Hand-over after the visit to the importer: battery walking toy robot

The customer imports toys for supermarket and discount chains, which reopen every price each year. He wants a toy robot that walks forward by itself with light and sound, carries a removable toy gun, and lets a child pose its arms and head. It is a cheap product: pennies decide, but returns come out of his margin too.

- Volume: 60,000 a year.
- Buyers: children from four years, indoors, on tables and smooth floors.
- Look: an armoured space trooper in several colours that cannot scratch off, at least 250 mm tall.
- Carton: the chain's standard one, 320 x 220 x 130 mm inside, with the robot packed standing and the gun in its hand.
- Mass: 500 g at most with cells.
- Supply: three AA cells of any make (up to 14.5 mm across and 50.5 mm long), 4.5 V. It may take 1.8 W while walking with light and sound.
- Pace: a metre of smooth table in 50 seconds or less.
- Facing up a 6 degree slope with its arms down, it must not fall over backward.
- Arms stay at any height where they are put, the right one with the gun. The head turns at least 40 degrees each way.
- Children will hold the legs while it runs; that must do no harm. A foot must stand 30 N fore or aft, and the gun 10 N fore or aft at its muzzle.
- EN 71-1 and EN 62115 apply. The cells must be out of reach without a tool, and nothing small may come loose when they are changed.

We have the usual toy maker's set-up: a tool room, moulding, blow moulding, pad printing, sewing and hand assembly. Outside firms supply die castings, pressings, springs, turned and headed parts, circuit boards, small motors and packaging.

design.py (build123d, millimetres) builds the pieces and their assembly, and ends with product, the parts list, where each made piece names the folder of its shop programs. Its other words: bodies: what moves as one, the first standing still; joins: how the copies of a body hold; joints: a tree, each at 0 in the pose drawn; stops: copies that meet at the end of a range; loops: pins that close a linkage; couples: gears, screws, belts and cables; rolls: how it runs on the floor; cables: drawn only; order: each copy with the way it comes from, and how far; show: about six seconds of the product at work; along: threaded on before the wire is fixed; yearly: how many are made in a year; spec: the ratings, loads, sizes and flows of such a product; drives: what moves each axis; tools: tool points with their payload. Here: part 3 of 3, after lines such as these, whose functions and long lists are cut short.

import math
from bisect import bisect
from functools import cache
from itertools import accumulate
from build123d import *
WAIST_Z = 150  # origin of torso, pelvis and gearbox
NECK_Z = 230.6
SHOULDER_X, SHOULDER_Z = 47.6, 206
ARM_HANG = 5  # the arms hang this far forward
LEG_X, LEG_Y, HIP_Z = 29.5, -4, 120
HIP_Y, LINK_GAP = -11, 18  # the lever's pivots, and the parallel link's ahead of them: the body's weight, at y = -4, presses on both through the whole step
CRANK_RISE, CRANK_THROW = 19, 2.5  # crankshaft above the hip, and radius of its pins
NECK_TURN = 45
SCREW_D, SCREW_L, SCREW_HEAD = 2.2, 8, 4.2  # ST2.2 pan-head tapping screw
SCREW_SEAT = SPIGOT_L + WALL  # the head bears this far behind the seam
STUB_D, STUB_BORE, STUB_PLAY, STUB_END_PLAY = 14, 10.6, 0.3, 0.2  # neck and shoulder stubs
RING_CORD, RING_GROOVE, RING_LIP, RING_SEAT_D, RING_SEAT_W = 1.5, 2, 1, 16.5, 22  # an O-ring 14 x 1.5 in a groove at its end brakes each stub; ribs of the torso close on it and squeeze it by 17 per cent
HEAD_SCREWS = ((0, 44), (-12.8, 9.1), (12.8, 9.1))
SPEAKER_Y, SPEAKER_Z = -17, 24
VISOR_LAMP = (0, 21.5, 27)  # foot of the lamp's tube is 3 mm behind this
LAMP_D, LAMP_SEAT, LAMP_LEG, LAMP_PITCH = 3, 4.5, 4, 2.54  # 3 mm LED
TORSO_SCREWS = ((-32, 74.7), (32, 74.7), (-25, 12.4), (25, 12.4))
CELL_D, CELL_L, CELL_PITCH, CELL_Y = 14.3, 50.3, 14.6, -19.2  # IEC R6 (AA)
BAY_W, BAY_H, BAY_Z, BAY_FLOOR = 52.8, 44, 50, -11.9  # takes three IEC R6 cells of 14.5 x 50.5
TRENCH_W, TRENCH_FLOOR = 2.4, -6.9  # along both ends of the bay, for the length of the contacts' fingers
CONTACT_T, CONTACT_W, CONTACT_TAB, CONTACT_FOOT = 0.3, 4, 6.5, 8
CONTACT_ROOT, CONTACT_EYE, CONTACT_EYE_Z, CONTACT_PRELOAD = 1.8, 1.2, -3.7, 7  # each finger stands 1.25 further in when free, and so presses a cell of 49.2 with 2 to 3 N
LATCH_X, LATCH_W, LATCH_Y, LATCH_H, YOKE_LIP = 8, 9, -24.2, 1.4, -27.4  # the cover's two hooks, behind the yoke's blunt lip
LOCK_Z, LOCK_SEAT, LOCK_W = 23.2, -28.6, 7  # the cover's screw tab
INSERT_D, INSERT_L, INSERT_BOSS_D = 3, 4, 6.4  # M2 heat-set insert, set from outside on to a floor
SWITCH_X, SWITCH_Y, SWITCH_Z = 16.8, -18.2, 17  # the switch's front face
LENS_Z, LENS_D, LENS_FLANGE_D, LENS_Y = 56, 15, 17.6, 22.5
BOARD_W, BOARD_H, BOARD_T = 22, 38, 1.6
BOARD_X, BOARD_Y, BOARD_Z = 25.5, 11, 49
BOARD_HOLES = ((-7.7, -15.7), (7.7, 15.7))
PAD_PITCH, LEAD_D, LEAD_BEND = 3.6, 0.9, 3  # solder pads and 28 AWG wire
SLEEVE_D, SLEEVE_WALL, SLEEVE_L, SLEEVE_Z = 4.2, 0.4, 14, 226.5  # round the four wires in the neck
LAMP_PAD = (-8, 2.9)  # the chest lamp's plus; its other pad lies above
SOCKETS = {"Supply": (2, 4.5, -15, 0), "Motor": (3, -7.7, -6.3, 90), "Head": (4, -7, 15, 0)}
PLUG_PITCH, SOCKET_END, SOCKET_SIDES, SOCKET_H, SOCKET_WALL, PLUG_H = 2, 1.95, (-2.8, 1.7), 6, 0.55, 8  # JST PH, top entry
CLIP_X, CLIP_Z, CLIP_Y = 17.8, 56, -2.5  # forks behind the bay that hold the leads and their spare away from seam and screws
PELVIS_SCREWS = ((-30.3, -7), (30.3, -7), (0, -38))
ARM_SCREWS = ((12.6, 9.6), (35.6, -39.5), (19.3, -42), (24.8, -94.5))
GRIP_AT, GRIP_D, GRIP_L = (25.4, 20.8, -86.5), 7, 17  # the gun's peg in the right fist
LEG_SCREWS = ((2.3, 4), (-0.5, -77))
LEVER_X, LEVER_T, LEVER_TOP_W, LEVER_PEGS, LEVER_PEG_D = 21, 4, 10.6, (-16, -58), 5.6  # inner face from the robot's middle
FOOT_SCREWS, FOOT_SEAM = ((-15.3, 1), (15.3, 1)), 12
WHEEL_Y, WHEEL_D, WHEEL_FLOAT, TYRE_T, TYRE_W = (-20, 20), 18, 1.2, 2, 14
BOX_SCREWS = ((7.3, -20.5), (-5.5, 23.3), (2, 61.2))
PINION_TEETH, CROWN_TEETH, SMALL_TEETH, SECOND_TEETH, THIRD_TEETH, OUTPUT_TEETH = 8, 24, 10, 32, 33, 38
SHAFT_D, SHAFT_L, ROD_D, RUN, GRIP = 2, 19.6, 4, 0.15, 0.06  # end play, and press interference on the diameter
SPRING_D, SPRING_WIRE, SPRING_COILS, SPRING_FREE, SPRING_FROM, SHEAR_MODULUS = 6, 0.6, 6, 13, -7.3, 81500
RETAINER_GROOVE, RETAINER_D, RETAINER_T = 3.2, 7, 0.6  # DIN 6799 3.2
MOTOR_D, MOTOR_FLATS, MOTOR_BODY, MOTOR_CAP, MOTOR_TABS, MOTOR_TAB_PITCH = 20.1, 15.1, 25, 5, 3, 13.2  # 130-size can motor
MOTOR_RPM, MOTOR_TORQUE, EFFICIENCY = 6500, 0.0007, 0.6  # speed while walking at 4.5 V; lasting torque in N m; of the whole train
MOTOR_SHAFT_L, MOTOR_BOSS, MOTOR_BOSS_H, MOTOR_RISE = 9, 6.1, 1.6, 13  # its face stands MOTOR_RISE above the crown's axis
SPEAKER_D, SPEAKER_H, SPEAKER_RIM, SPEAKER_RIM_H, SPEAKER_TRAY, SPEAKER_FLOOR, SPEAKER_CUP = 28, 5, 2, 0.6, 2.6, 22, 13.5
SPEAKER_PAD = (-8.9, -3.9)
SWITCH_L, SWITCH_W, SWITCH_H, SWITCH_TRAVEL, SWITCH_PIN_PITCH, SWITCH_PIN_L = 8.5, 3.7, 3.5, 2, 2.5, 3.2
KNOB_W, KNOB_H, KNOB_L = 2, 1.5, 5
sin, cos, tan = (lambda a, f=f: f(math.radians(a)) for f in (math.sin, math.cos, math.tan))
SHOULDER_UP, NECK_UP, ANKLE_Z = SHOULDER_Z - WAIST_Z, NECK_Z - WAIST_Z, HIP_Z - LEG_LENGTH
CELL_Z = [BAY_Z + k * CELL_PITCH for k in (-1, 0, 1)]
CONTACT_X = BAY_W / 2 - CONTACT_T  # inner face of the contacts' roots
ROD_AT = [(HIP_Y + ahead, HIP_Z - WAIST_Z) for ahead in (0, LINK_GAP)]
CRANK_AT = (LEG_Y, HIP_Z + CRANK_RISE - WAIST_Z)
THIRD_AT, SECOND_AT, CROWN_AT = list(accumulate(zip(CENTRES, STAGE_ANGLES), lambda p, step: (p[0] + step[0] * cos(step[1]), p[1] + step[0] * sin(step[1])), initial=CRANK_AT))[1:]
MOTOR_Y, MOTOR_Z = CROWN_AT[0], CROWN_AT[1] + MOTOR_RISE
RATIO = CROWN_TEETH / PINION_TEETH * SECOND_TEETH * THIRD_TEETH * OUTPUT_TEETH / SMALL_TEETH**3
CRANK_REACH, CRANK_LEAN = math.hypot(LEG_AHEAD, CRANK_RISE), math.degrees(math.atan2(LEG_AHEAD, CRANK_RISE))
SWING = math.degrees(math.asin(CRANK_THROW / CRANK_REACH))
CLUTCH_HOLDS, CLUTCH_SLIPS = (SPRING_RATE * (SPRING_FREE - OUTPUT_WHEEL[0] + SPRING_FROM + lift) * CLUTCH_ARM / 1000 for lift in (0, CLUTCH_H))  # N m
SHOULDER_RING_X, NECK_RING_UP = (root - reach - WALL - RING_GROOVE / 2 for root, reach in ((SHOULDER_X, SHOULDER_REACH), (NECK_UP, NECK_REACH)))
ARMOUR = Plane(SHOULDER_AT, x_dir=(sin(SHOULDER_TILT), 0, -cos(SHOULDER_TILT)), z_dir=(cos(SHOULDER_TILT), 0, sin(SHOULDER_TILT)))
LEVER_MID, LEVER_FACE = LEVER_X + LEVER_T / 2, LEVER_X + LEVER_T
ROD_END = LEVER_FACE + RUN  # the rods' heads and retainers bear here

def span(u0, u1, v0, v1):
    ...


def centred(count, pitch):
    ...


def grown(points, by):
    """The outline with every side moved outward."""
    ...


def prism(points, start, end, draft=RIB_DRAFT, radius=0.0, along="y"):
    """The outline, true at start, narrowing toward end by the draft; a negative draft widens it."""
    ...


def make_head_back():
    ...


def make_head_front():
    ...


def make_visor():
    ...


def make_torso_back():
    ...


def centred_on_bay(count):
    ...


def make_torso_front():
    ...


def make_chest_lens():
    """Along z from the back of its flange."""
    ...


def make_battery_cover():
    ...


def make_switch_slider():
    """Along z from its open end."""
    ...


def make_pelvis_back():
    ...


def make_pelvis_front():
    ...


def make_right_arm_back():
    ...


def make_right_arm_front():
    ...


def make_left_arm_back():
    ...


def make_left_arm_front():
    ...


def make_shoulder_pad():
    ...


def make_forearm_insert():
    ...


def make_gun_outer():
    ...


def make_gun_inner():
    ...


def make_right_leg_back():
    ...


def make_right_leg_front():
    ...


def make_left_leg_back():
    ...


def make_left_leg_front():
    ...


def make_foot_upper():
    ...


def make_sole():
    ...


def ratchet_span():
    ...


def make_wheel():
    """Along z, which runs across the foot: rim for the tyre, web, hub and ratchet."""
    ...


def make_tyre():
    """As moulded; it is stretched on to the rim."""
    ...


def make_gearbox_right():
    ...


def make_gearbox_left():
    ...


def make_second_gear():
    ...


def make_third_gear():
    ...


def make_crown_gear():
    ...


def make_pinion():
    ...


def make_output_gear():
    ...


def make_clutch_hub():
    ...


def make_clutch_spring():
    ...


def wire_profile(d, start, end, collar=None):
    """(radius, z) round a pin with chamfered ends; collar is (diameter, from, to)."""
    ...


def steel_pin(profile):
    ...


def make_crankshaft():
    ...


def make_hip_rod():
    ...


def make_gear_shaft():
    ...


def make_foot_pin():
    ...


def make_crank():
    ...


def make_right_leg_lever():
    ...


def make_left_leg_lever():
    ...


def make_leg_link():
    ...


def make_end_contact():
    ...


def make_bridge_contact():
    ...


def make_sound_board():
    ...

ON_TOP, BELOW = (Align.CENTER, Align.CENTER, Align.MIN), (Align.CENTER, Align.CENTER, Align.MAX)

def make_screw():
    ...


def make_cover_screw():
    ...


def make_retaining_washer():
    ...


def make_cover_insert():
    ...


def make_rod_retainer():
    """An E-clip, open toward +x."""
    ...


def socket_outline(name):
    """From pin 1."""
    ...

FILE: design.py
def plug_body(name, less=0.0):
    """A nose with a key on one side, and the head that the leads leave."""
    outline = socket_outline(name)
    with BuildPart() as plug:
        add(prism(grown(outline, -SOCKET_WALL - less), 1, SOCKET_H, 0, along="z"))
        add(prism(span(outline[0][0] + 2.3, outline[1][0] - 2.3, 0, SOCKET_SIDES[1]), 2.5, SOCKET_H, 0, along="z"))
        add(prism(outline, SOCKET_H, PLUG_H, 0, along="z"))
    return plug.part


def socket_body(name):
    with BuildPart() as socket:
        add(prism(socket_outline(name), 0, SOCKET_H, 0, along="z"))
        add(plug_body(name, GRIP / 2), mode=Mode.SUBTRACT)
    return socket.part


def make_supply_socket():
    return socket_body("Supply")


def make_supply_plug():
    return plug_body("Supply")


def make_motor_socket():
    return socket_body("Motor")


def make_motor_plug():
    return plug_body("Motor")


def make_head_socket():
    return socket_body("Head")


def make_head_plug():
    return plug_body("Head")


def make_friction_ring():
    with BuildPart() as ring:
        Torus((STUB_D + RING_CORD) / 2, RING_CORD / 2)
    return ring.part


def make_cable_sleeve():
    with BuildPart() as sleeve:
        Cylinder(SLEEVE_D / 2 + SLEEVE_WALL, SLEEVE_L, align=ON_TOP)
        Cylinder(SLEEVE_D / 2, 3 * SLEEVE_L, mode=Mode.SUBTRACT)
    return sleeve.part


def make_cell():
    r = CELL_D / 2
    return steel_pin([(0, 0), (r - 0.4, 0), (r, 0.5), (r, CELL_L - 1.7), (r - 0.4, CELL_L - 1.2), (2.55, CELL_L - 1.2), (2.55, CELL_L), (0, CELL_L)])


def make_lamp():
    with BuildPart() as lamp:
        Cylinder(LAMP_D / 2, 5.16, align=ON_TOP)
        fillet(lamp.edges().group_by(Axis.Z)[-1], LAMP_D / 2 - 0.1)
        Cylinder(1.9, 1, align=ON_TOP)
        with GridLocations(LAMP_PITCH, 0, 2, 1):
            Box(0.5, 0.5, LAMP_LEG, align=BELOW)
    return lamp.part


def motor_outline(less):
    with BuildSketch() as outline:
        Circle((MOTOR_D - less) / 2)
        Rectangle(MOTOR_D, MOTOR_FLATS - less, mode=Mode.INTERSECT)
    return outline.sketch


def make_motor():
    with BuildPart() as motor:
        extrude(motor_outline(0), MOTOR_CAP - MOTOR_BODY)
        fillet(motor.faces().sort_by(Axis.Z)[-1].edges(), 0.9)
        extrude(motor_outline(1), -MOTOR_BODY)  # end cap
        Cylinder(MOTOR_BOSS / 2, MOTOR_BOSS_H, align=ON_TOP)
        Cylinder(SHAFT_D / 2 + 0.02, 2 * MOTOR_BOSS_H + 2, mode=Mode.SUBTRACT)
        with Locations((0, 0, -MOTOR_BODY)):
            Cylinder(MOTOR_BOSS / 2, MOTOR_TABS / 2, align=BELOW)
            with GridLocations(MOTOR_TAB_PITCH, 0, 2, 1):
                Box(0.4, 2, MOTOR_TABS, align=BELOW)  # terminals
    return motor.part

def make_motor_shaft():
    return steel_pin(wire_profile(SHAFT_D, -MOTOR_BOSS_H - 0.9, MOTOR_SHAFT_L))


def make_speaker():
    cone, floor, g = SPEAKER_D / 2 - SPEAKER_RIM, SPEAKER_FLOOR / 2, -SPEAKER_RIM_H
    with BuildPart() as speaker:
        add(steel_pin([(0, -1.3), (SPEAKER_CUP * 0.36, -2), (cone - 0.8, g), (cone, g), (cone, 0), (SPEAKER_D / 2, 0), (SPEAKER_D / 2, g - 0.5), (cone - 0.3, g - 0.5), (floor + 0.4, -SPEAKER_TRAY - 0.5),
                       (SPEAKER_CUP / 2, -SPEAKER_TRAY - 0.5), (SPEAKER_CUP / 2, -SPEAKER_H), (0, -SPEAKER_H)]))
        with Locations((0, *SPEAKER_PAD)):
            Box(5, 3.6, 0.9, align=ON_TOP)  # solder pads
    return speaker.part


def make_switch_body():
    with BuildPart() as switch:
        Box(SWITCH_L, SWITCH_W, SWITCH_H, align=BELOW)
        Box(KNOB_W + SWITCH_TRAVEL + 0.2, KNOB_H + 0.2, 2, mode=Mode.SUBTRACT)
        with Locations((0, 0, -SWITCH_H)):
            with GridLocations(SWITCH_PIN_PITCH, 0, 3, 1):
                Box(0.6, 0.4, SWITCH_PIN_L, align=BELOW)
    return switch.part


def make_switch_lever():
    with BuildPart() as lever:
        with Locations((0, 0, -0.95)):
            Box(KNOB_W, KNOB_H, KNOB_L + 0.95, align=ON_TOP)
    return lever.part


# ================================================================ places
def facing(origin, way, x=None):
    """The place of a piece whose z points that way."""
    return Plane(origin, x_dir=x or ((0, 1, 0) if way[0] else (1, 0, 0)), z_dir=way).location


def across(at, way=1, x=0.0):
    """On an axis through the gearbox, with the piece's z to the right (1) or to the left (-1) and its y up."""
    return facing((x, at[0], WAIST_Z + at[1]), (way, 0, 0), (0, way, 0))


def from_behind(frame, places, seam=0.0):
    return [frame * facing((x, seam - SCREW_SEAT, z), (0, -1, 0)) for x, z in places]


RIGHT, LEFT = 1, -1
SIDES = {"right": RIGHT, "left": LEFT}
AT_WAIST, AT_NECK, AT_BOX = Pos(0, 0, WAIST_Z), Pos(0, 0, NECK_Z), Pos(0, 0, WAIST_Z) * Rot(0, 0, 90)
AT_ARM = {s: Pos(s * SHOULDER_X, 0, SHOULDER_Z) * Rot(ARM_HANG, 0, 0) for s in (RIGHT, LEFT)}
AT_LEG = {s: Pos(s * LEG_X, LEG_Y, HIP_Z) for s in (RIGHT, LEFT)}
AT_FOOT = {s: Pos(s * LEG_X, 0, 0) for s in (RIGHT, LEFT)}
AT_GUN = AT_ARM[RIGHT] * Pos(*GRIP_AT) * Pos(0, 0.2, 0) * Rot(-ARM_HANG, 0, 0) * Rot(0, 0, 90)
AT_MOTOR = facing((0, MOTOR_Y, WAIST_Z + MOTOR_Z), (0, 0, -1), (0, 1, 0))
AT_SWITCH = AT_WAIST * facing((SWITCH_X, SWITCH_Y, SWITCH_Z), (0, -1, 0))
AT_BOARD = AT_WAIST * facing((BOARD_X, BOARD_Y, BOARD_Z), (0, -1, 0))
AT_SOCKET = {name: AT_BOARD * Pos(u, v, BOARD_T) * Rot(0, 0, way) for name, (_, u, v, way) in SOCKETS.items()}
AT_LENS = AT_WAIST * facing((0, LENS_Y + 1, LENS_Z), (0, 1, 0))
AT_CHEST_LAMP = AT_LENS * Pos(0, 0, -1)
AT_VISOR_LAMP = AT_NECK * facing((VISOR_LAMP[0], VISOR_LAMP[1] - 4, VISOR_LAMP[2]), (0, 1, 0))
AT_SPEAKER = AT_NECK * facing((0, SPEAKER_Y, SPEAKER_Z), (0, -1, 0))
AT_WHEEL = [facing((s * LEG_X, y, WHEEL_D / 2), (1, 0, 0)) for s in (RIGHT, LEFT) for y in WHEEL_Y]
AT_ANKLE = [facing((s * LEG_X, y, ANKLE_Z), (-s, 0, 0)) for s in (RIGHT, LEFT) for y, _ in ROD_AT]
TURNED = {RIGHT: Rot(0, 0, 0), LEFT: Rot(0, 0, 180)}
AT_CRANK = {s: across(CRANK_AT, s) * Rot(0, 0, -s * CRANK_LEAN) * TURNED[s] for s in (RIGHT, LEFT)}
handed = lambda places, s: [(s * x, z) for x, z in places]
SCREW_PLACES = {
    "gearbox": from_behind(AT_BOX, BOX_SCREWS), "head": from_behind(AT_NECK, HEAD_SCREWS), "torso": from_behind(AT_WAIST, TORSO_SCREWS), "pelvis": from_behind(AT_WAIST, PELVIS_SCREWS),
    "board": [AT_BOARD * Pos(u, v, BOARD_T) for u, v in BOARD_HOLES],
    **{f"{name} arm": from_behind(AT_ARM[s], handed(ARM_SCREWS, s)) for name, s in SIDES.items()},
    **{f"{name} leg": from_behind(AT_LEG[s], handed(LEG_SCREWS, s)) for name, s in SIDES.items()},
    **{f"{name} foot": [AT_FOOT[s] * facing((x, y, FOOT_SEAM - SCREW_SEAT), (0, 0, -1)) for x, y in FOOT_SCREWS] for name, s in SIDES.items()},
}
SCREWS = {name: [f"Screw-{first + k + 1}" for k in range(len(places))] for (name, places), first in zip(SCREW_PLACES.items(), accumulate(map(len, SCREW_PLACES.values()), initial=0))}


def at_contact(way, z):
    return AT_WAIST * facing((way * CONTACT_X, TRENCH_FLOOR, z), (0, -1, 0), (-way, 0, 0))


if __name__ == "__main__":
    screw, ring, cell, lamp = make_screw(), make_friction_ring(), make_cell(), make_lamp()
    pad, insert, link, crank = make_shoulder_pad(), make_forearm_insert(), make_leg_link(), make_crank()
    foot, sole, wheel, tyre, foot_pin = make_foot_upper(), make_sole(), make_wheel(), make_tyre(), make_foot_pin()
    shaft, rod, retainer, end_contact, bridge = make_gear_shaft(), make_hip_rod(), make_rod_retainer(), make_end_contact(), make_bridge_contact()
    assembly = Compound(children=[
        AT_WAIST * make_torso_back(),  # Torso back-1
        AT_WAIST * make_torso_front(),  # Torso front-1
        AT_WAIST * make_battery_cover(),  # Battery cover-1
        AT_WAIST * facing((0, LOCK_SEAT - 2, LOCK_Z), (0, -1, 0)) * make_cover_screw(),  # Cover screw-1
        AT_WAIST * facing((0, LOCK_SEAT, LOCK_Z), (0, -1, 0)) * make_retaining_washer(),  # Retaining washer-1
        AT_WAIST * facing((0, LOCK_SEAT, LOCK_Z), (0, -1, 0)) * make_cover_insert(),  # Cover insert-1
        *[AT_WAIST * facing((-way * CELL_L / 2, CELL_Y, z), (way, 0, 0)) * cell for way, z in zip((-1, 1, -1), CELL_Z)],  # Cell
        *[at_contact(way, z) * end_contact for way, z in ((1, CELL_Z[0]), (-1, CELL_Z[2]))],  # End contact
        *[at_contact(way, z) * bridge for way, z in zip((-1, 1), centred_on_bay(2))],  # Bridge contact
        AT_SWITCH * make_switch_body(),  # Switch body-1
        AT_SWITCH * Pos(-SWITCH_TRAVEL / 2, 0, 0) * make_switch_lever(),  # Switch lever-1
        AT_SWITCH * Pos(-SWITCH_TRAVEL / 2, 0, 0.3) * make_switch_slider(),  # Switch slider-1
        AT_BOARD * make_sound_board(),  # Sound board-1
        AT_SOCKET["Supply"] * make_supply_socket(),  # Supply socket-1
        AT_SOCKET["Supply"] * make_supply_plug(),  # Supply plug-1
        AT_SOCKET["Motor"] * make_motor_socket(),  # Motor socket-1
        AT_SOCKET["Motor"] * make_motor_plug(),  # Motor plug-1
        AT_SOCKET["Head"] * make_head_socket(),  # Head socket-1
        AT_SOCKET["Head"] * make_head_plug(),  # Head plug-1
        AT_LENS * make_chest_lens(),  # Chest lens-1
        AT_CHEST_LAMP * lamp,  # Lamp-1
        AT_NECK * make_head_back(),  # Head back-1
        AT_NECK * make_head_front(),  # Head front-1
        AT_NECK * make_visor(),  # Visor-1
        AT_VISOR_LAMP * lamp,  # Lamp-2
        AT_SPEAKER * make_speaker(),  # Speaker-1
        *[facing((s * SHOULDER_RING_X, 0, SHOULDER_Z), (1, 0, 0)) * ring for s in (RIGHT, LEFT)],  # Friction ring
        Pos(0, 0, WAIST_Z + NECK_RING_UP) * ring,  # Friction ring-3
        Pos(0, 0, SLEEVE_Z) * make_cable_sleeve(),  # Cable sleeve-1
        AT_ARM[RIGHT] * make_right_arm_back(),  # Right arm back-1
        AT_ARM[RIGHT] * make_right_arm_front(),  # Right arm front-1
        AT_ARM[LEFT] * make_left_arm_back(),  # Left arm back-1
        AT_ARM[LEFT] * make_left_arm_front(),  # Left arm front-1
        *[AT_ARM[s] * TURNED[s] * ARMOUR.location * pad for s in (RIGHT, LEFT)],  # Shoulder pad
        *[AT_ARM[s] * TURNED[s] * insert for s in (RIGHT, LEFT)],  # Forearm insert
        AT_GUN * make_gun_outer(),  # Gun outer-1
        AT_GUN * make_gun_inner(),  # Gun inner-1
        AT_WAIST * make_pelvis_back(),  # Pelvis back-1
        AT_WAIST * make_pelvis_front(),  # Pelvis front-1
        AT_BOX * make_gearbox_right(),  # Gearbox right-1
        AT_BOX * make_gearbox_left(),  # Gearbox left-1
        AT_MOTOR * make_motor(),  # Motor-1
        AT_MOTOR * make_motor_shaft(),  # Motor shaft-1
        Pos(0, MOTOR_Y, WAIST_Z + MOTOR_Z - MOTOR_SHAFT_L) * make_pinion(),  # Pinion-1
        across(CROWN_AT) * make_crown_gear(),  # Crown gear-1
        across(SECOND_AT) * make_second_gear(),  # Second gear-1
        across(THIRD_AT) * make_third_gear(),  # Third gear-1
        *[across(at) * shaft for at in (CROWN_AT, SECOND_AT, THIRD_AT)],  # Gear shaft
        AT_CRANK[RIGHT] * make_crankshaft(),  # Crankshaft-1
        across(CRANK_AT) * make_output_gear(),  # Output gear-1
        across(CRANK_AT) * make_clutch_hub(),  # Clutch hub-1
        across(CRANK_AT, 1, SPRING_FROM) * make_clutch_spring(),  # Clutch spring-1
        *[AT_CRANK[s] * crank for s in (RIGHT, LEFT)],  # Crank
        *[across(at, LEFT) * rod for at in ROD_AT],  # Hip rod
        *[across(at, RIGHT, ROD_END) * Rot(0, 0, 90) * retainer for at in ROD_AT],  # Rod retainer
        across(ROD_AT[0], RIGHT) * make_right_leg_lever(),  # Right leg lever-1
        across(ROD_AT[0], LEFT) * make_left_leg_lever(),  # Left leg lever-1
        *[across(ROD_AT[1], s) * link for s in (RIGHT, LEFT)],  # Leg link
        AT_LEG[RIGHT] * make_right_leg_back(),  # Right leg back-1
        AT_LEG[RIGHT] * make_right_leg_front(),  # Right leg front-1
        AT_LEG[LEFT] * make_left_leg_back(),  # Left leg back-1
        AT_LEG[LEFT] * make_left_leg_front(),  # Left leg front-1
        *[AT_FOOT[s] * foot for s in (RIGHT, LEFT)],  # Foot upper
        *[AT_FOOT[s] * sole for s in (RIGHT, LEFT)],  # Sole
        *[place * wheel for place in AT_WHEEL],  # Wheel
        *[place * Pos(0, 0, ratchet_span()[0]) * tyre for place in AT_WHEEL],  # Tyre
        *[place * foot_pin for place in (*AT_WHEEL, *AT_ANKLE)],  # Foot pin
        *[place * screw for places in SCREW_PLACES.values() for place in places],  # Screw
    ])


# ================================================================ product
def made(material, finish, *names, **more):
    return {name: {"folder": name.lower().replace(" ", "_"), "material": material, "finish": finish, **more} for name in names}


def put(copies, way=None, travel=40, **more):
    return {"put": [copies] if isinstance(copies, str) else copies, **({"from": list(way), "travel": travel} if way else {}), **more}


def hinge(name, on, moves, at, **more):
    return {"name": name, "type": "hinge", "on": on, "moves": moves, "at": list(at), "axis": [1, 0, 0], **more}


def point(place, x=0.0, y=0.0, z=0.0):
    return list((place * Pos(x, y, z)).position)


def on_box(at):
    return 0, at[0], WAIST_Z + at[1]


TO_RIGHT, TO_LEFT, AHEAD, BEHIND, ABOVE, BENEATH = (1, 0, 0), (-1, 0, 0), (0, 1, 0), (0, -1, 0), (0, 0, 1), (0, 0, -1)
ARM_AHEAD, ARM_BEHIND = ((0, way * cos(ARM_HANG), way * sin(ARM_HANG)) for way in (1, -1))
LIMBS = [(name, s, k) for k, (name, s) in enumerate(SIDES.items(), 1)]
WHEELS = [(f"{name} {end} wheel", name, s, y, 2 * k - 1 + i) for name, s, k in LIMBS for i, (end, y) in enumerate(zip(("rear", "front"), WHEEL_Y))]
ANKLE_PINS = {k: [f"Foot pin-{len(WHEELS) + 2 * k - 1 + i}" for i in (0, 1)] for *_, k in LIMBS}
MOTOR, SWITCH = "small brushed DC motor 130, 6 V, 11500 rpm, knurled shaft", "slide switch SPDT, 8.5 x 3.7, 2 mm travel, lever 5, 0.5 A"
BARS = {k: {"lever": f"{name.capitalize()} leg lever-1", "link": f"Leg link-{k}"} for name, _, k in LIMBS}


def arm_steps(name, s, k):
    shell = f"{name.capitalize()} arm"
    return [{"group": f"{name} arm", "steps": [put(f"{shell} back-1"), put([f"Shoulder pad-{k}", f"Forearm insert-{k}"], ARM_AHEAD, 50), put(f"{shell} front-1", ARM_AHEAD),
                                               put(SCREWS[f"{name} arm"], ARM_BEHIND, 30), put(f"Friction ring-{k}", in_place="opened")]}]  # the ring rolls over the stub's lip into its groove


def foot_steps(name, s, k):
    wheels, pins = [n for _, side, _, _, n in WHEELS if side == name], ANKLE_PINS[k]
    return [*[{"group": f"wheel {n}", "steps": [put(f"Wheel-{n}"), put(f"Tyre-{n}", TO_LEFT, 25), put(f"Foot pin-{n}", TO_RIGHT, 30)]} for n in wheels],
            *[{"group": f"{name} {bar}", "steps": [put(BARS[k][bar]), put(ankle, (-s, 0, 0), 30)]} for bar, ankle in zip(BARS[k], pins)],
            {"group": f"{name} foot", "steps": [put(f"Sole-{k}"), *[put(f"@wheel {n}", ABOVE, 30) for n in wheels], put(f"@{name} lever", ABOVE, 30), put(f"@{name} link", ABOVE, 30),
                                                put(f"Foot upper-{k}", path=[[0, 0, 50], [-s * 5, 0, 0], [0, 0, 100]]), put(SCREWS[f"{name} foot"], BENEATH, 25)]}]


def leg_steps(name):
    shell = f"{name.capitalize()} leg"
    return [put(f"{shell} back-1", BEHIND), put(f"{shell} front-1", AHEAD), put(SCREWS[f"{name} leg"], BEHIND, 30)]


def lead(colour, *corners):
    """A wire through its corners, which are rounded; what lies above the neck turns with the head."""
    corners = [Vector(corner) for corner in corners]
    ways = [(b - a).normalized() for a, b in zip(corners, corners[1:])]
    marks = [(corners[0], ways[0])]
    for corner, u, v in zip(corners[1:], ways, ways[1:]):
        reach = LEAD_BEND * tan(u.get_angle(v) / 2)
        marks += [(corner - u * reach, u), (corner + v * reach, v)]
    marks.append((corners[-1], ways[-1]))
    return {"d": LEAD_D, "finish": f"{colour} plastic", "through": [["head" if at.Z > NECK_Z else "trunk", [round(v, 2) for v in at], [round(v, 3) for v in way]] for at, way in marks]}


def from_plug(name, k, y):
    """The first two corners of a wire that leaves a plug's way k and runs straight back to y."""
    x, top, z = point(AT_SOCKET[name], k * PLUG_PITCH, 0, PLUG_H)
    return Vector(x, top, z), Vector(x, y, z)


def from_lamp_pad(k):
    x, y, z = point(AT_BOARD, LAMP_PAD[0], LAMP_PAD[1] + k * PAD_PITCH)
    return Vector(x, y, z), Vector(x, CHEST_LEGS[k].Y, z)


def motor_lead(colour, k):
    plug, bend = from_plug("Motor", 2 * k, CLIP_WAY + k * 1.1)
    tab = Vector(point(AT_MOTOR, (k - 0.5) * MOTOR_TAB_PITCH, 0, 0.3 - MOTOR_BODY - MOTOR_TABS))
    return lead(colour, plug, bend, (bend.X, bend.Y, OVER_BOX), (0, tab.Y, OVER_BOX), tab)


def neck_lead(colour, k, end):
    plug, bend = from_plug("Head", k, PLUG_WAY)
    x, y, z = (k - 1.5) * sin(35), (1.5 - k) * cos(35), UNDER_NECK + k
    return lead(colour, plug, bend, (bend.X, bend.Y, z), (x, y, z), (x, y, end.Z), end)


OVER_BOX, UNDER_NECK, UNDER_BAY, PLUG_WAY, CLIP_WAY, BEHIND_BOX = 218.3, 220.2, 173.5, -1.7, -5.5, -13.5  # the wires' ways round the gearbox
PLUS_EYE, MINUS_EYE = (Vector(point(at_contact(way, z), x, 0, CONTACT_EYE_Z + CONTACT_EYE / 2)) for way, z, x in ((-1, CELL_Z[2], 0), (1, CELL_Z[0], -CONTACT_T)))
SWITCH_OUT, SWITCH_IN = (Vector(point(AT_SWITCH, k * SWITCH_PIN_PITCH, 0, -SWITCH_H - SWITCH_PIN_L + 0.3)) for k in (0, 1))
CHEST_LEGS, VISOR_LEGS = ([Vector(point(at, x, 0, 0.4 - LAMP_LEG)) for x in centred(2, LAMP_PITCH)] for at in (AT_CHEST_LAMP, AT_VISOR_LAMP))
SPEAKER_PADS = [Vector(point(AT_SPEAKER, x, *SPEAKER_PAD)) for x in centred(2, 3)]
SUPPLY_PLUS = from_plug("Supply", 0, PLUG_WAY)

# One rail: 4.5 V from three AA cells in series, through the slide switch (0.5 A), which is the only stop, to the two-way plug at J1, the guard diode and the resettable fuse F1 (0.5 A).
# It carries 0.34 A at most when walking with sound, 0.44 A with the clutch slipping, and 0.45 A for the moment in which the motor starts, before the chip speaks.
# Motor, 0.12 A walking and 0.22 A on the crests of the clutch: across the rail with 100 nF and a diode, behind its own resettable fuse F2 (holds 0.2 A, trips at 0.4 A), which a jammed gear trips; red and black leads from the three-way plug at J2.
# Speaker, 0.2 A peak: transistor Q1 through 12 ohm; yellow leads through the neck from the four-way plug at J3.
# Visor lamp and chest lamp, 8 mA each: voice chip U1 through 120 ohm; blue and white leads, the visor's through the neck from J3, the chest's soldered at D3 before the board is screwed in.
# Bay, motor and head come wired to their plugs. Each plug's leads are 40 mm longer, so that it is put in with the torso's halves side by side; the spare is folded into the two forks and is not drawn
CABLES = [
    lead("red", PLUS_EYE, (-CLIP_X, CLIP_WAY, PLUS_EYE.Z), (-CLIP_X, CLIP_WAY, UNDER_BAY), (-CLIP_X, BEHIND_BOX, UNDER_BAY), (SWITCH_IN.X, BEHIND_BOX, UNDER_BAY),
         (SWITCH_IN.X, CLIP_WAY - 1.5, UNDER_BAY), (SWITCH_IN.X, CLIP_WAY - 1.5, SWITCH_IN.Z), SWITCH_IN),
    lead("red", *SUPPLY_PLUS, (SUPPLY_PLUS[1].X, PLUG_WAY, UNDER_BAY), (SWITCH_OUT.X, CLIP_WAY + 1, UNDER_BAY), (SWITCH_OUT.X, CLIP_WAY + 1, SWITCH_OUT.Z), SWITCH_OUT),
    lead("black", *from_plug("Supply", 1, MINUS_EYE.Y), MINUS_EYE),
    motor_lead("red", 0),
    motor_lead("black", 1),
    lead("blue", *from_lamp_pad(0), CHEST_LEGS[0] - (0, 0, 4.1), CHEST_LEGS[0]),
    lead("white", *from_lamp_pad(1), CHEST_LEGS[1]),
    neck_lead("blue", 0, VISOR_LEGS[0]),
    neck_lead("white", 1, VISOR_LEGS[1]),
    neck_lead("yellow", 2, SPEAKER_PADS[0]),
    neck_lead("yellow", 3, SPEAKER_PADS[1]),
]

product = {
    "name": "Battery walking toy robot",
    "yearly": 60000,
    "pieces": {
        **made("ABS", "#e6e6ec plastic", "Torso back", "Torso front", "Head back", "Head front", "Pelvis back", "Pelvis front", "Foot upper",
               *[f"{side} {limb} {half}" for side in ("Right", "Left") for limb in ("arm", "leg") for half in ("back", "front")]),
        **made("ABS", "#5cad12 plastic", "Shoulder pad"),
        **made("ABS", "#1b1c1b plastic", "Battery cover", "Forearm insert", "Gun outer", "Gun inner"),
        **made("ABS", "#c4241a plastic", "Switch slider"),
        **made("ABS", "#3c3d40 plastic", "Sole", "Gearbox right", "Gearbox left"),
        **made("acetal (POM)", "#3c3d40 plastic", "Right leg lever", "Left leg lever", "Leg link"),
        **made("PS", "clear", "Visor", "Chest lens"),
        **made("acetal (POM)", "#f1efe2 plastic", "Pinion", "Second gear", "Output gear", "Wheel"),
        **made("PA6", "#e5dcb8 plastic", "Crown gear", "Third gear", "Clutch hub", "Crank"),
        **made("rubber NR", "black rubber", "Tyre"),
        **made("cold-heading steel C10C", "zinc steel", "Crankshaft", "Hip rod", "Gear shaft", "Foot pin"),
        **made("spring steel", "steel", "Clutch spring"),
        **made("spring steel", "nickel", "End contact", "Bridge contact", flexible=True),
        **made("FR4", "green", "Sound board"),
        "Screw": {"bought": f"TAPPING {SCREW_D}x{SCREW_L}"},
        "Cover screw": {"bought": "ISO7045 M2x6"},
        "Retaining washer": {"bought": "nylon retaining washer for M2, 4 x 0.5", "material": "PA6", "finish": "white plastic", "grams": 0.01},
        "Cover insert": {"bought": f"INSERT M2x{INSERT_L}"},
        "Rod retainer": {"bought": f"DIN6799 {RETAINER_GROOVE}"},
        **{f"{name} socket": {"bought": f"JST PH board connector B{ways}B-PH-K, {ways} pins, 2 A", "material": "PA6", "finish": "white plastic", "grams": 0.15} for name, (ways, *_) in SOCKETS.items()},
        **{f"{name} plug": {"bought": f"JST PH plug PHR-{ways} with crimp terminals, 2 A", "material": "PA6", "finish": "white plastic", "grams": 0.15} for name, (ways, *_) in SOCKETS.items()},
        "Friction ring": {"bought": f"ORING {STUB_D}x{RING_CORD}", "material": "silicone"},  # 50 Shore A: about 90 mN m at each joint, where the raised arm with the gun asks 25
        "Cable sleeve": {"bought": "PVC cable sleeve 4.2 x 0.4", "material": "PVC", "finish": "black plastic", "grams": 0.1},
        "Cell": {"bought": "CELL AA", "grams": 23},
        "Lamp": {"bought": "LED 3"},
        "Motor": {"bought": MOTOR, "material": "steel", "finish": "zinc steel", "grams": 16.6},
        "Motor shaft": {"bought": MOTOR, "material": "steel", "finish": "steel", "grams": 0.3},
        "Speaker": {"bought": "mylar toy speaker 28 mm, 8 ohm, 0.5 W", "material": "zinc steel", "finish": "zinc steel", "grams": 5.5},
        "Switch body": {"bought": SWITCH, "material": "zinc steel", "finish": "zinc steel", "grams": 0.3},
        "Switch lever": {"bought": SWITCH, "material": "pom", "finish": "black plastic", "grams": 0.03},
    },
    "bodies": {
        "trunk": ["Torso back-1", "Torso front-1"],
        "head": ["Head back-1", "Head front-1", "Visor-1", "Lamp-2", "Speaker-1", "Cable sleeve-1", "Friction ring-3", *SCREWS["head"]],
        "switch": ["Switch lever-1", "Switch slider-1"],
        "rotor": ["Motor shaft-1", "Pinion-1"],
        "crown gear": ["Crown gear-1"],
        "second gear": ["Second gear-1"],
        "third gear": ["Third gear-1"],
        "crank": ["Crankshaft-1", "Output gear-1", "Clutch hub-1", "Clutch spring-1", "Crank-1", "Crank-2"],
        **{f"{name} arm": [f"{name.capitalize()} arm back-1", f"{name.capitalize()} arm front-1", f"Shoulder pad-{k}", f"Forearm insert-{k}", f"Friction ring-{k}", *SCREWS[f"{name} arm"],
                           *["Gun outer-1", "Gun inner-1"] * (s == RIGHT)] for name, s, k in LIMBS},
        **{f"{name} leg": [BARS[k]["lever"], ANKLE_PINS[k][0], f"{name.capitalize()} leg back-1", f"{name.capitalize()} leg front-1", *SCREWS[f"{name} leg"]] for name, s, k in LIMBS},
        **{f"{name} link": [BARS[k]["link"], ANKLE_PINS[k][1]] for name, s, k in LIMBS},
        **{f"{name} foot": [f"Sole-{k}", f"Foot upper-{k}", *SCREWS[f"{name} foot"]] for name, s, k in LIMBS},
        **{wheel: [f"Wheel-{n}", f"Tyre-{n}", f"Foot pin-{n}"] for wheel, _, _, _, n in WHEELS},
    },
    "joins": [
        # Every shaft and pin is knurled where the plastic that is pressed on it carries torque.
        *[[a, b, "press"] for a, b in (("Pinion-1", "Motor shaft-1"), ("Clutch hub-1", "Crankshaft-1"), ("Crank-1", "Crankshaft-1"), ("Crank-2", "Crankshaft-1"), ("Switch slider-1", "Switch lever-1"))],
        *[[f"Gear shaft-{k}", "Gearbox right-1", "press"] for k in (1, 2, 3)],
        *[join for name in SOCKETS for join in ([f"{name} socket-1", "Sound board-1", "solder"], [f"{name} plug-1", f"{name} socket-1", "press"])],
        *[[f"Gun {half}-1", "Right arm front-1", "snap"] for half in ("outer", "inner")],
        *[[f"{kind} contact-{k}", "Torso back-1", "press"] for kind in ("End", "Bridge") for k in (1, 2)],  # barbed behind the floor
        *[[f"{part}-{n}", f"Wheel-{n}", "press"] for *_, n in WHEELS for part in ("Tyre", "Foot pin")],
        *[[ankle, bar, "press"] for _, _, k in LIMBS for ankle, bar in zip(ANKLE_PINS[k], BARS[k].values())],
        ["Speaker-1", "Head back-1", "glue"], ["Switch body-1", "Torso back-1", "glue"], ["Lamp-1", "Chest lens-1", "glue"], ["Lamp-2", "Visor-1", "glue"],  # hot melt; the switch's holds it only until the front half's channel stands behind it
        ["Visor-1", "Head front-1", "glue"], ["Chest lens-1", "Torso front-1", "glue"], ["Gun outer-1", "Gun inner-1", "glue"],  # solvent cement
        ["Cover insert-1", "Torso back-1", "press"],  # set hot
    ],
    "joints": [
        hinge("crank", "trunk", "crank", on_box(CRANK_AT)),
        hinge("third gear", "trunk", "third gear", on_box(THIRD_AT)),
        hinge("second gear", "trunk", "second gear", on_box(SECOND_AT)),
        hinge("crown gear", "trunk", "crown gear", on_box(CROWN_AT)),
        hinge("motor", "trunk", "rotor", point(AT_MOTOR), axis=ABOVE),
        *[joint for name, s, k in LIMBS for joint in (
            hinge(f"{name} hip", "trunk", f"{name} leg", (s * LEVER_X, HIP_Y, HIP_Z), range=[-SWING, SWING]),
            hinge(f"{name} link", "trunk", f"{name} link", (s * LEVER_X, HIP_Y + LINK_GAP, HIP_Z), range=[-SWING, SWING]),
            hinge(f"{name} ankle", f"{name} leg", f"{name} foot", (s * LEG_X, HIP_Y, ANKLE_Z), range=[-SWING, SWING]),
            hinge(f"{name} shoulder", "trunk", f"{name} arm", point(AT_ARM[s]), holds_by=[f"Friction ring-{k}", "Torso back-1"]))],
        *[{"name": wheel, "type": "turn-slide", "on": f"{name} foot", "moves": wheel, "at": [s * LEG_X, y, WHEEL_D / 2], "axis": AHEAD, "about": TO_RIGHT, "range": {"slide": [0, WHEEL_FLOAT]}} for wheel, name, s, y, _ in WHEELS],
        hinge("neck", "trunk", "head", point(AT_NECK), axis=ABOVE, range=[-NECK_TURN, NECK_TURN], holds_by=["Friction ring-3", "Torso back-1"]),
        {"name": "switch", "type": "slide", "on": "trunk", "moves": "switch", "at": point(AT_SWITCH), "axis": TO_RIGHT, "range": [0, SWITCH_TRAVEL]},
    ],
    "stops": [{"joint": "neck", "at": way * NECK_TURN, "between": ["Head back-1", "Torso back-1"]} for way in (-1, 1)],
    "loops": [loop for name, s, k in LIMBS for loop in (
        {"between": [f"{name} leg", "crank"], "type": "slot", "at": point(AT_CRANK[s], 0, CRANK_THROW, LEVER_MID), "axis": TO_RIGHT, "along": [0, sin(CRANK_LEAN), cos(CRANK_LEAN)]},
        {"between": [f"{name} foot", f"{name} link"], "at": [s * LEG_X, HIP_Y + LINK_GAP, ANKLE_Z], "axis": TO_RIGHT})],
    "couples": [
        {"follows": "third gear", "drive": "crank", "ratio": -OUTPUT_TEETH / SMALL_TEETH, "between": ["Third gear-1", "Output gear-1"]},
        {"follows": "second gear", "drive": "third gear", "ratio": -THIRD_TEETH / SMALL_TEETH, "between": ["Second gear-1", "Third gear-1"]},
        {"follows": "crown gear", "drive": "second gear", "ratio": -SECOND_TEETH / SMALL_TEETH, "between": ["Crown gear-1", "Second gear-1"]},
        {"follows": "motor", "drive": "crown gear", "ratio": CROWN_TEETH / PINION_TEETH, "between": ["Pinion-1", "Crown gear-1"]},
    ],
    "drives": [{"joint": "crank", "by": ["Motor-1", "Motor shaft-1"], "rated": round(min(CLUTCH_HOLDS, MOTOR_TORQUE * RATIO * EFFICIENCY), 3), "peak": round(CLUTCH_SLIPS, 3), "speed": round(6 * MOTOR_RPM / RATIO)}],
    "tools": [{"on": f"{name.capitalize()} arm front-1", "at": point(AT_ARM[s], s * GRIP_AT[0], *GRIP_AT[1:]), "payload_kg": 0} for name, s, _ in LIMBS],
    "rolls": {"along": AHEAD, "wheels": [[f"{wheel}.turn", f"Tyre-{n}"] for wheel, _, _, _, n in WHEELS]},
    "cables": CABLES,
    "order": [
        {"group": "motor", "steps": [put(["Motor-1", "Motor shaft-1"]), put("Pinion-1", BENEATH, 15)]},
        {"group": "crankshaft", "steps": [put("Crankshaft-1"), put("Clutch spring-1", TO_RIGHT), put("Output gear-1", TO_RIGHT), put("Clutch hub-1", TO_RIGHT)]},
        *[step for limb in LIMBS for step in (*foot_steps(*limb), *arm_steps(*limb))],
        {"group": "head front", "steps": [put("Head front-1"), put("Visor-1", BEHIND), put("Lamp-2", BEHIND)]},
        # The sleeve is threaded on the wires and laid in with them
        {"group": "head", "steps": [put("Head back-1"), put("Speaker-1", AHEAD), put("Cable sleeve-1", AHEAD), put("@head front", AHEAD), put(SCREWS["head"], BEHIND, 30), put("Friction ring-3", in_place="opened")]},
        {"group": "switch", "steps": [put(["Switch body-1", "Switch lever-1"]), put("Switch slider-1", BEHIND, 10)]},
        {"group": "torso back", "steps": [put("Torso back-1"), put(["End contact-1", "End contact-2", "Bridge contact-1", "Bridge contact-2"], BEHIND, 30), put("Cover insert-1", BEHIND), put("@switch", AHEAD)]},
        {"group": "board", "steps": [put("Sound board-1"), put([f"{name} socket-1" for name in SOCKETS], BEHIND, 15)]},
        # The plugs go in last, with this half lying beside the robot
        {"group": "torso front", "steps": [put("Torso front-1"), put("Chest lens-1", BEHIND), put("Lamp-1", BEHIND), put("@board", BEHIND), put(SCREWS["board"], BEHIND, 30), put([f"{name} plug-1" for name in SOCKETS], BEHIND, 30)]},
        {"group": "gun", "steps": [put("Gun outer-1"), put("Gun inner-1", TO_LEFT, 15)]},
        put("Gearbox right-1"), put(["Gear shaft-1", "Gear shaft-2", "Gear shaft-3"], TO_LEFT, 25),
        put("@crankshaft", TO_LEFT), put("Third gear-1", TO_LEFT, 25), put("@motor", TO_LEFT, 30), put("Crown gear-1", TO_LEFT, 25), put("Second gear-1", TO_LEFT, 25),
        put("Gearbox left-1", TO_LEFT, 30), put(SCREWS["gearbox"], TO_RIGHT, 25), put("Crank-1", TO_RIGHT, 20), put("Crank-2", TO_LEFT, 20),
        put("@left foot", TO_LEFT), put("@right foot", TO_RIGHT), put(["Hip rod-1", "Hip rod-2"], TO_LEFT, 65), put(["Rod retainer-1", "Rod retainer-2"], BENEATH, 8),
        *leg_steps("right"), *leg_steps("left"),
        put("Pelvis back-1", BEHIND, 50), put("Pelvis front-1", AHEAD, 50), put(SCREWS["pelvis"], BEHIND, 30),
        put("@torso back", BEHIND, 50), put("@head", AHEAD, 50), put("@right arm", AHEAD, 60), put("@left arm", AHEAD, 60), put("@torso front", AHEAD, 50), put(SCREWS["torso"], BEHIND, 30),
        *[put(f"Cell-{k}", BEHIND, 30) for k in (1, 2, 3)],
        {"group": "cover", "steps": [put("Battery cover-1"), put("Retaining washer-1", AHEAD, 15)]},
        put("@cover", (0, -cos(25), -sin(25)), 40, turn={"at": point(AT_WAIST, 0, YOKE_LIP - 0.4, BAY_Z + BAY_H / 2 + 1), "axis": TO_RIGHT, "angle": -22}),
        put("Cover screw-1", BEHIND, 20), put("@gun", ARM_AHEAD, 30),
    ],
    "show": [
        {"move": {"switch": SWITCH_TRAVEL}, "seconds": 0.4},
        {"light": True, "seconds": 0.3},
        {"move": {"right shoulder": 85, "left shoulder": -25, "neck": -35}, "seconds": 1.2},
        {"move": {"crank": 990, "roll": 110}, "seconds": 3.1, "steady": True},
        {"move": {"right shoulder": 20, "left shoulder": 120, "neck": 35}, "seconds": 1.2},
    ],
    "spec": {"size": [None, None, 280], "grams": 410, "volts": 4.5, "watts": 1.8},
}
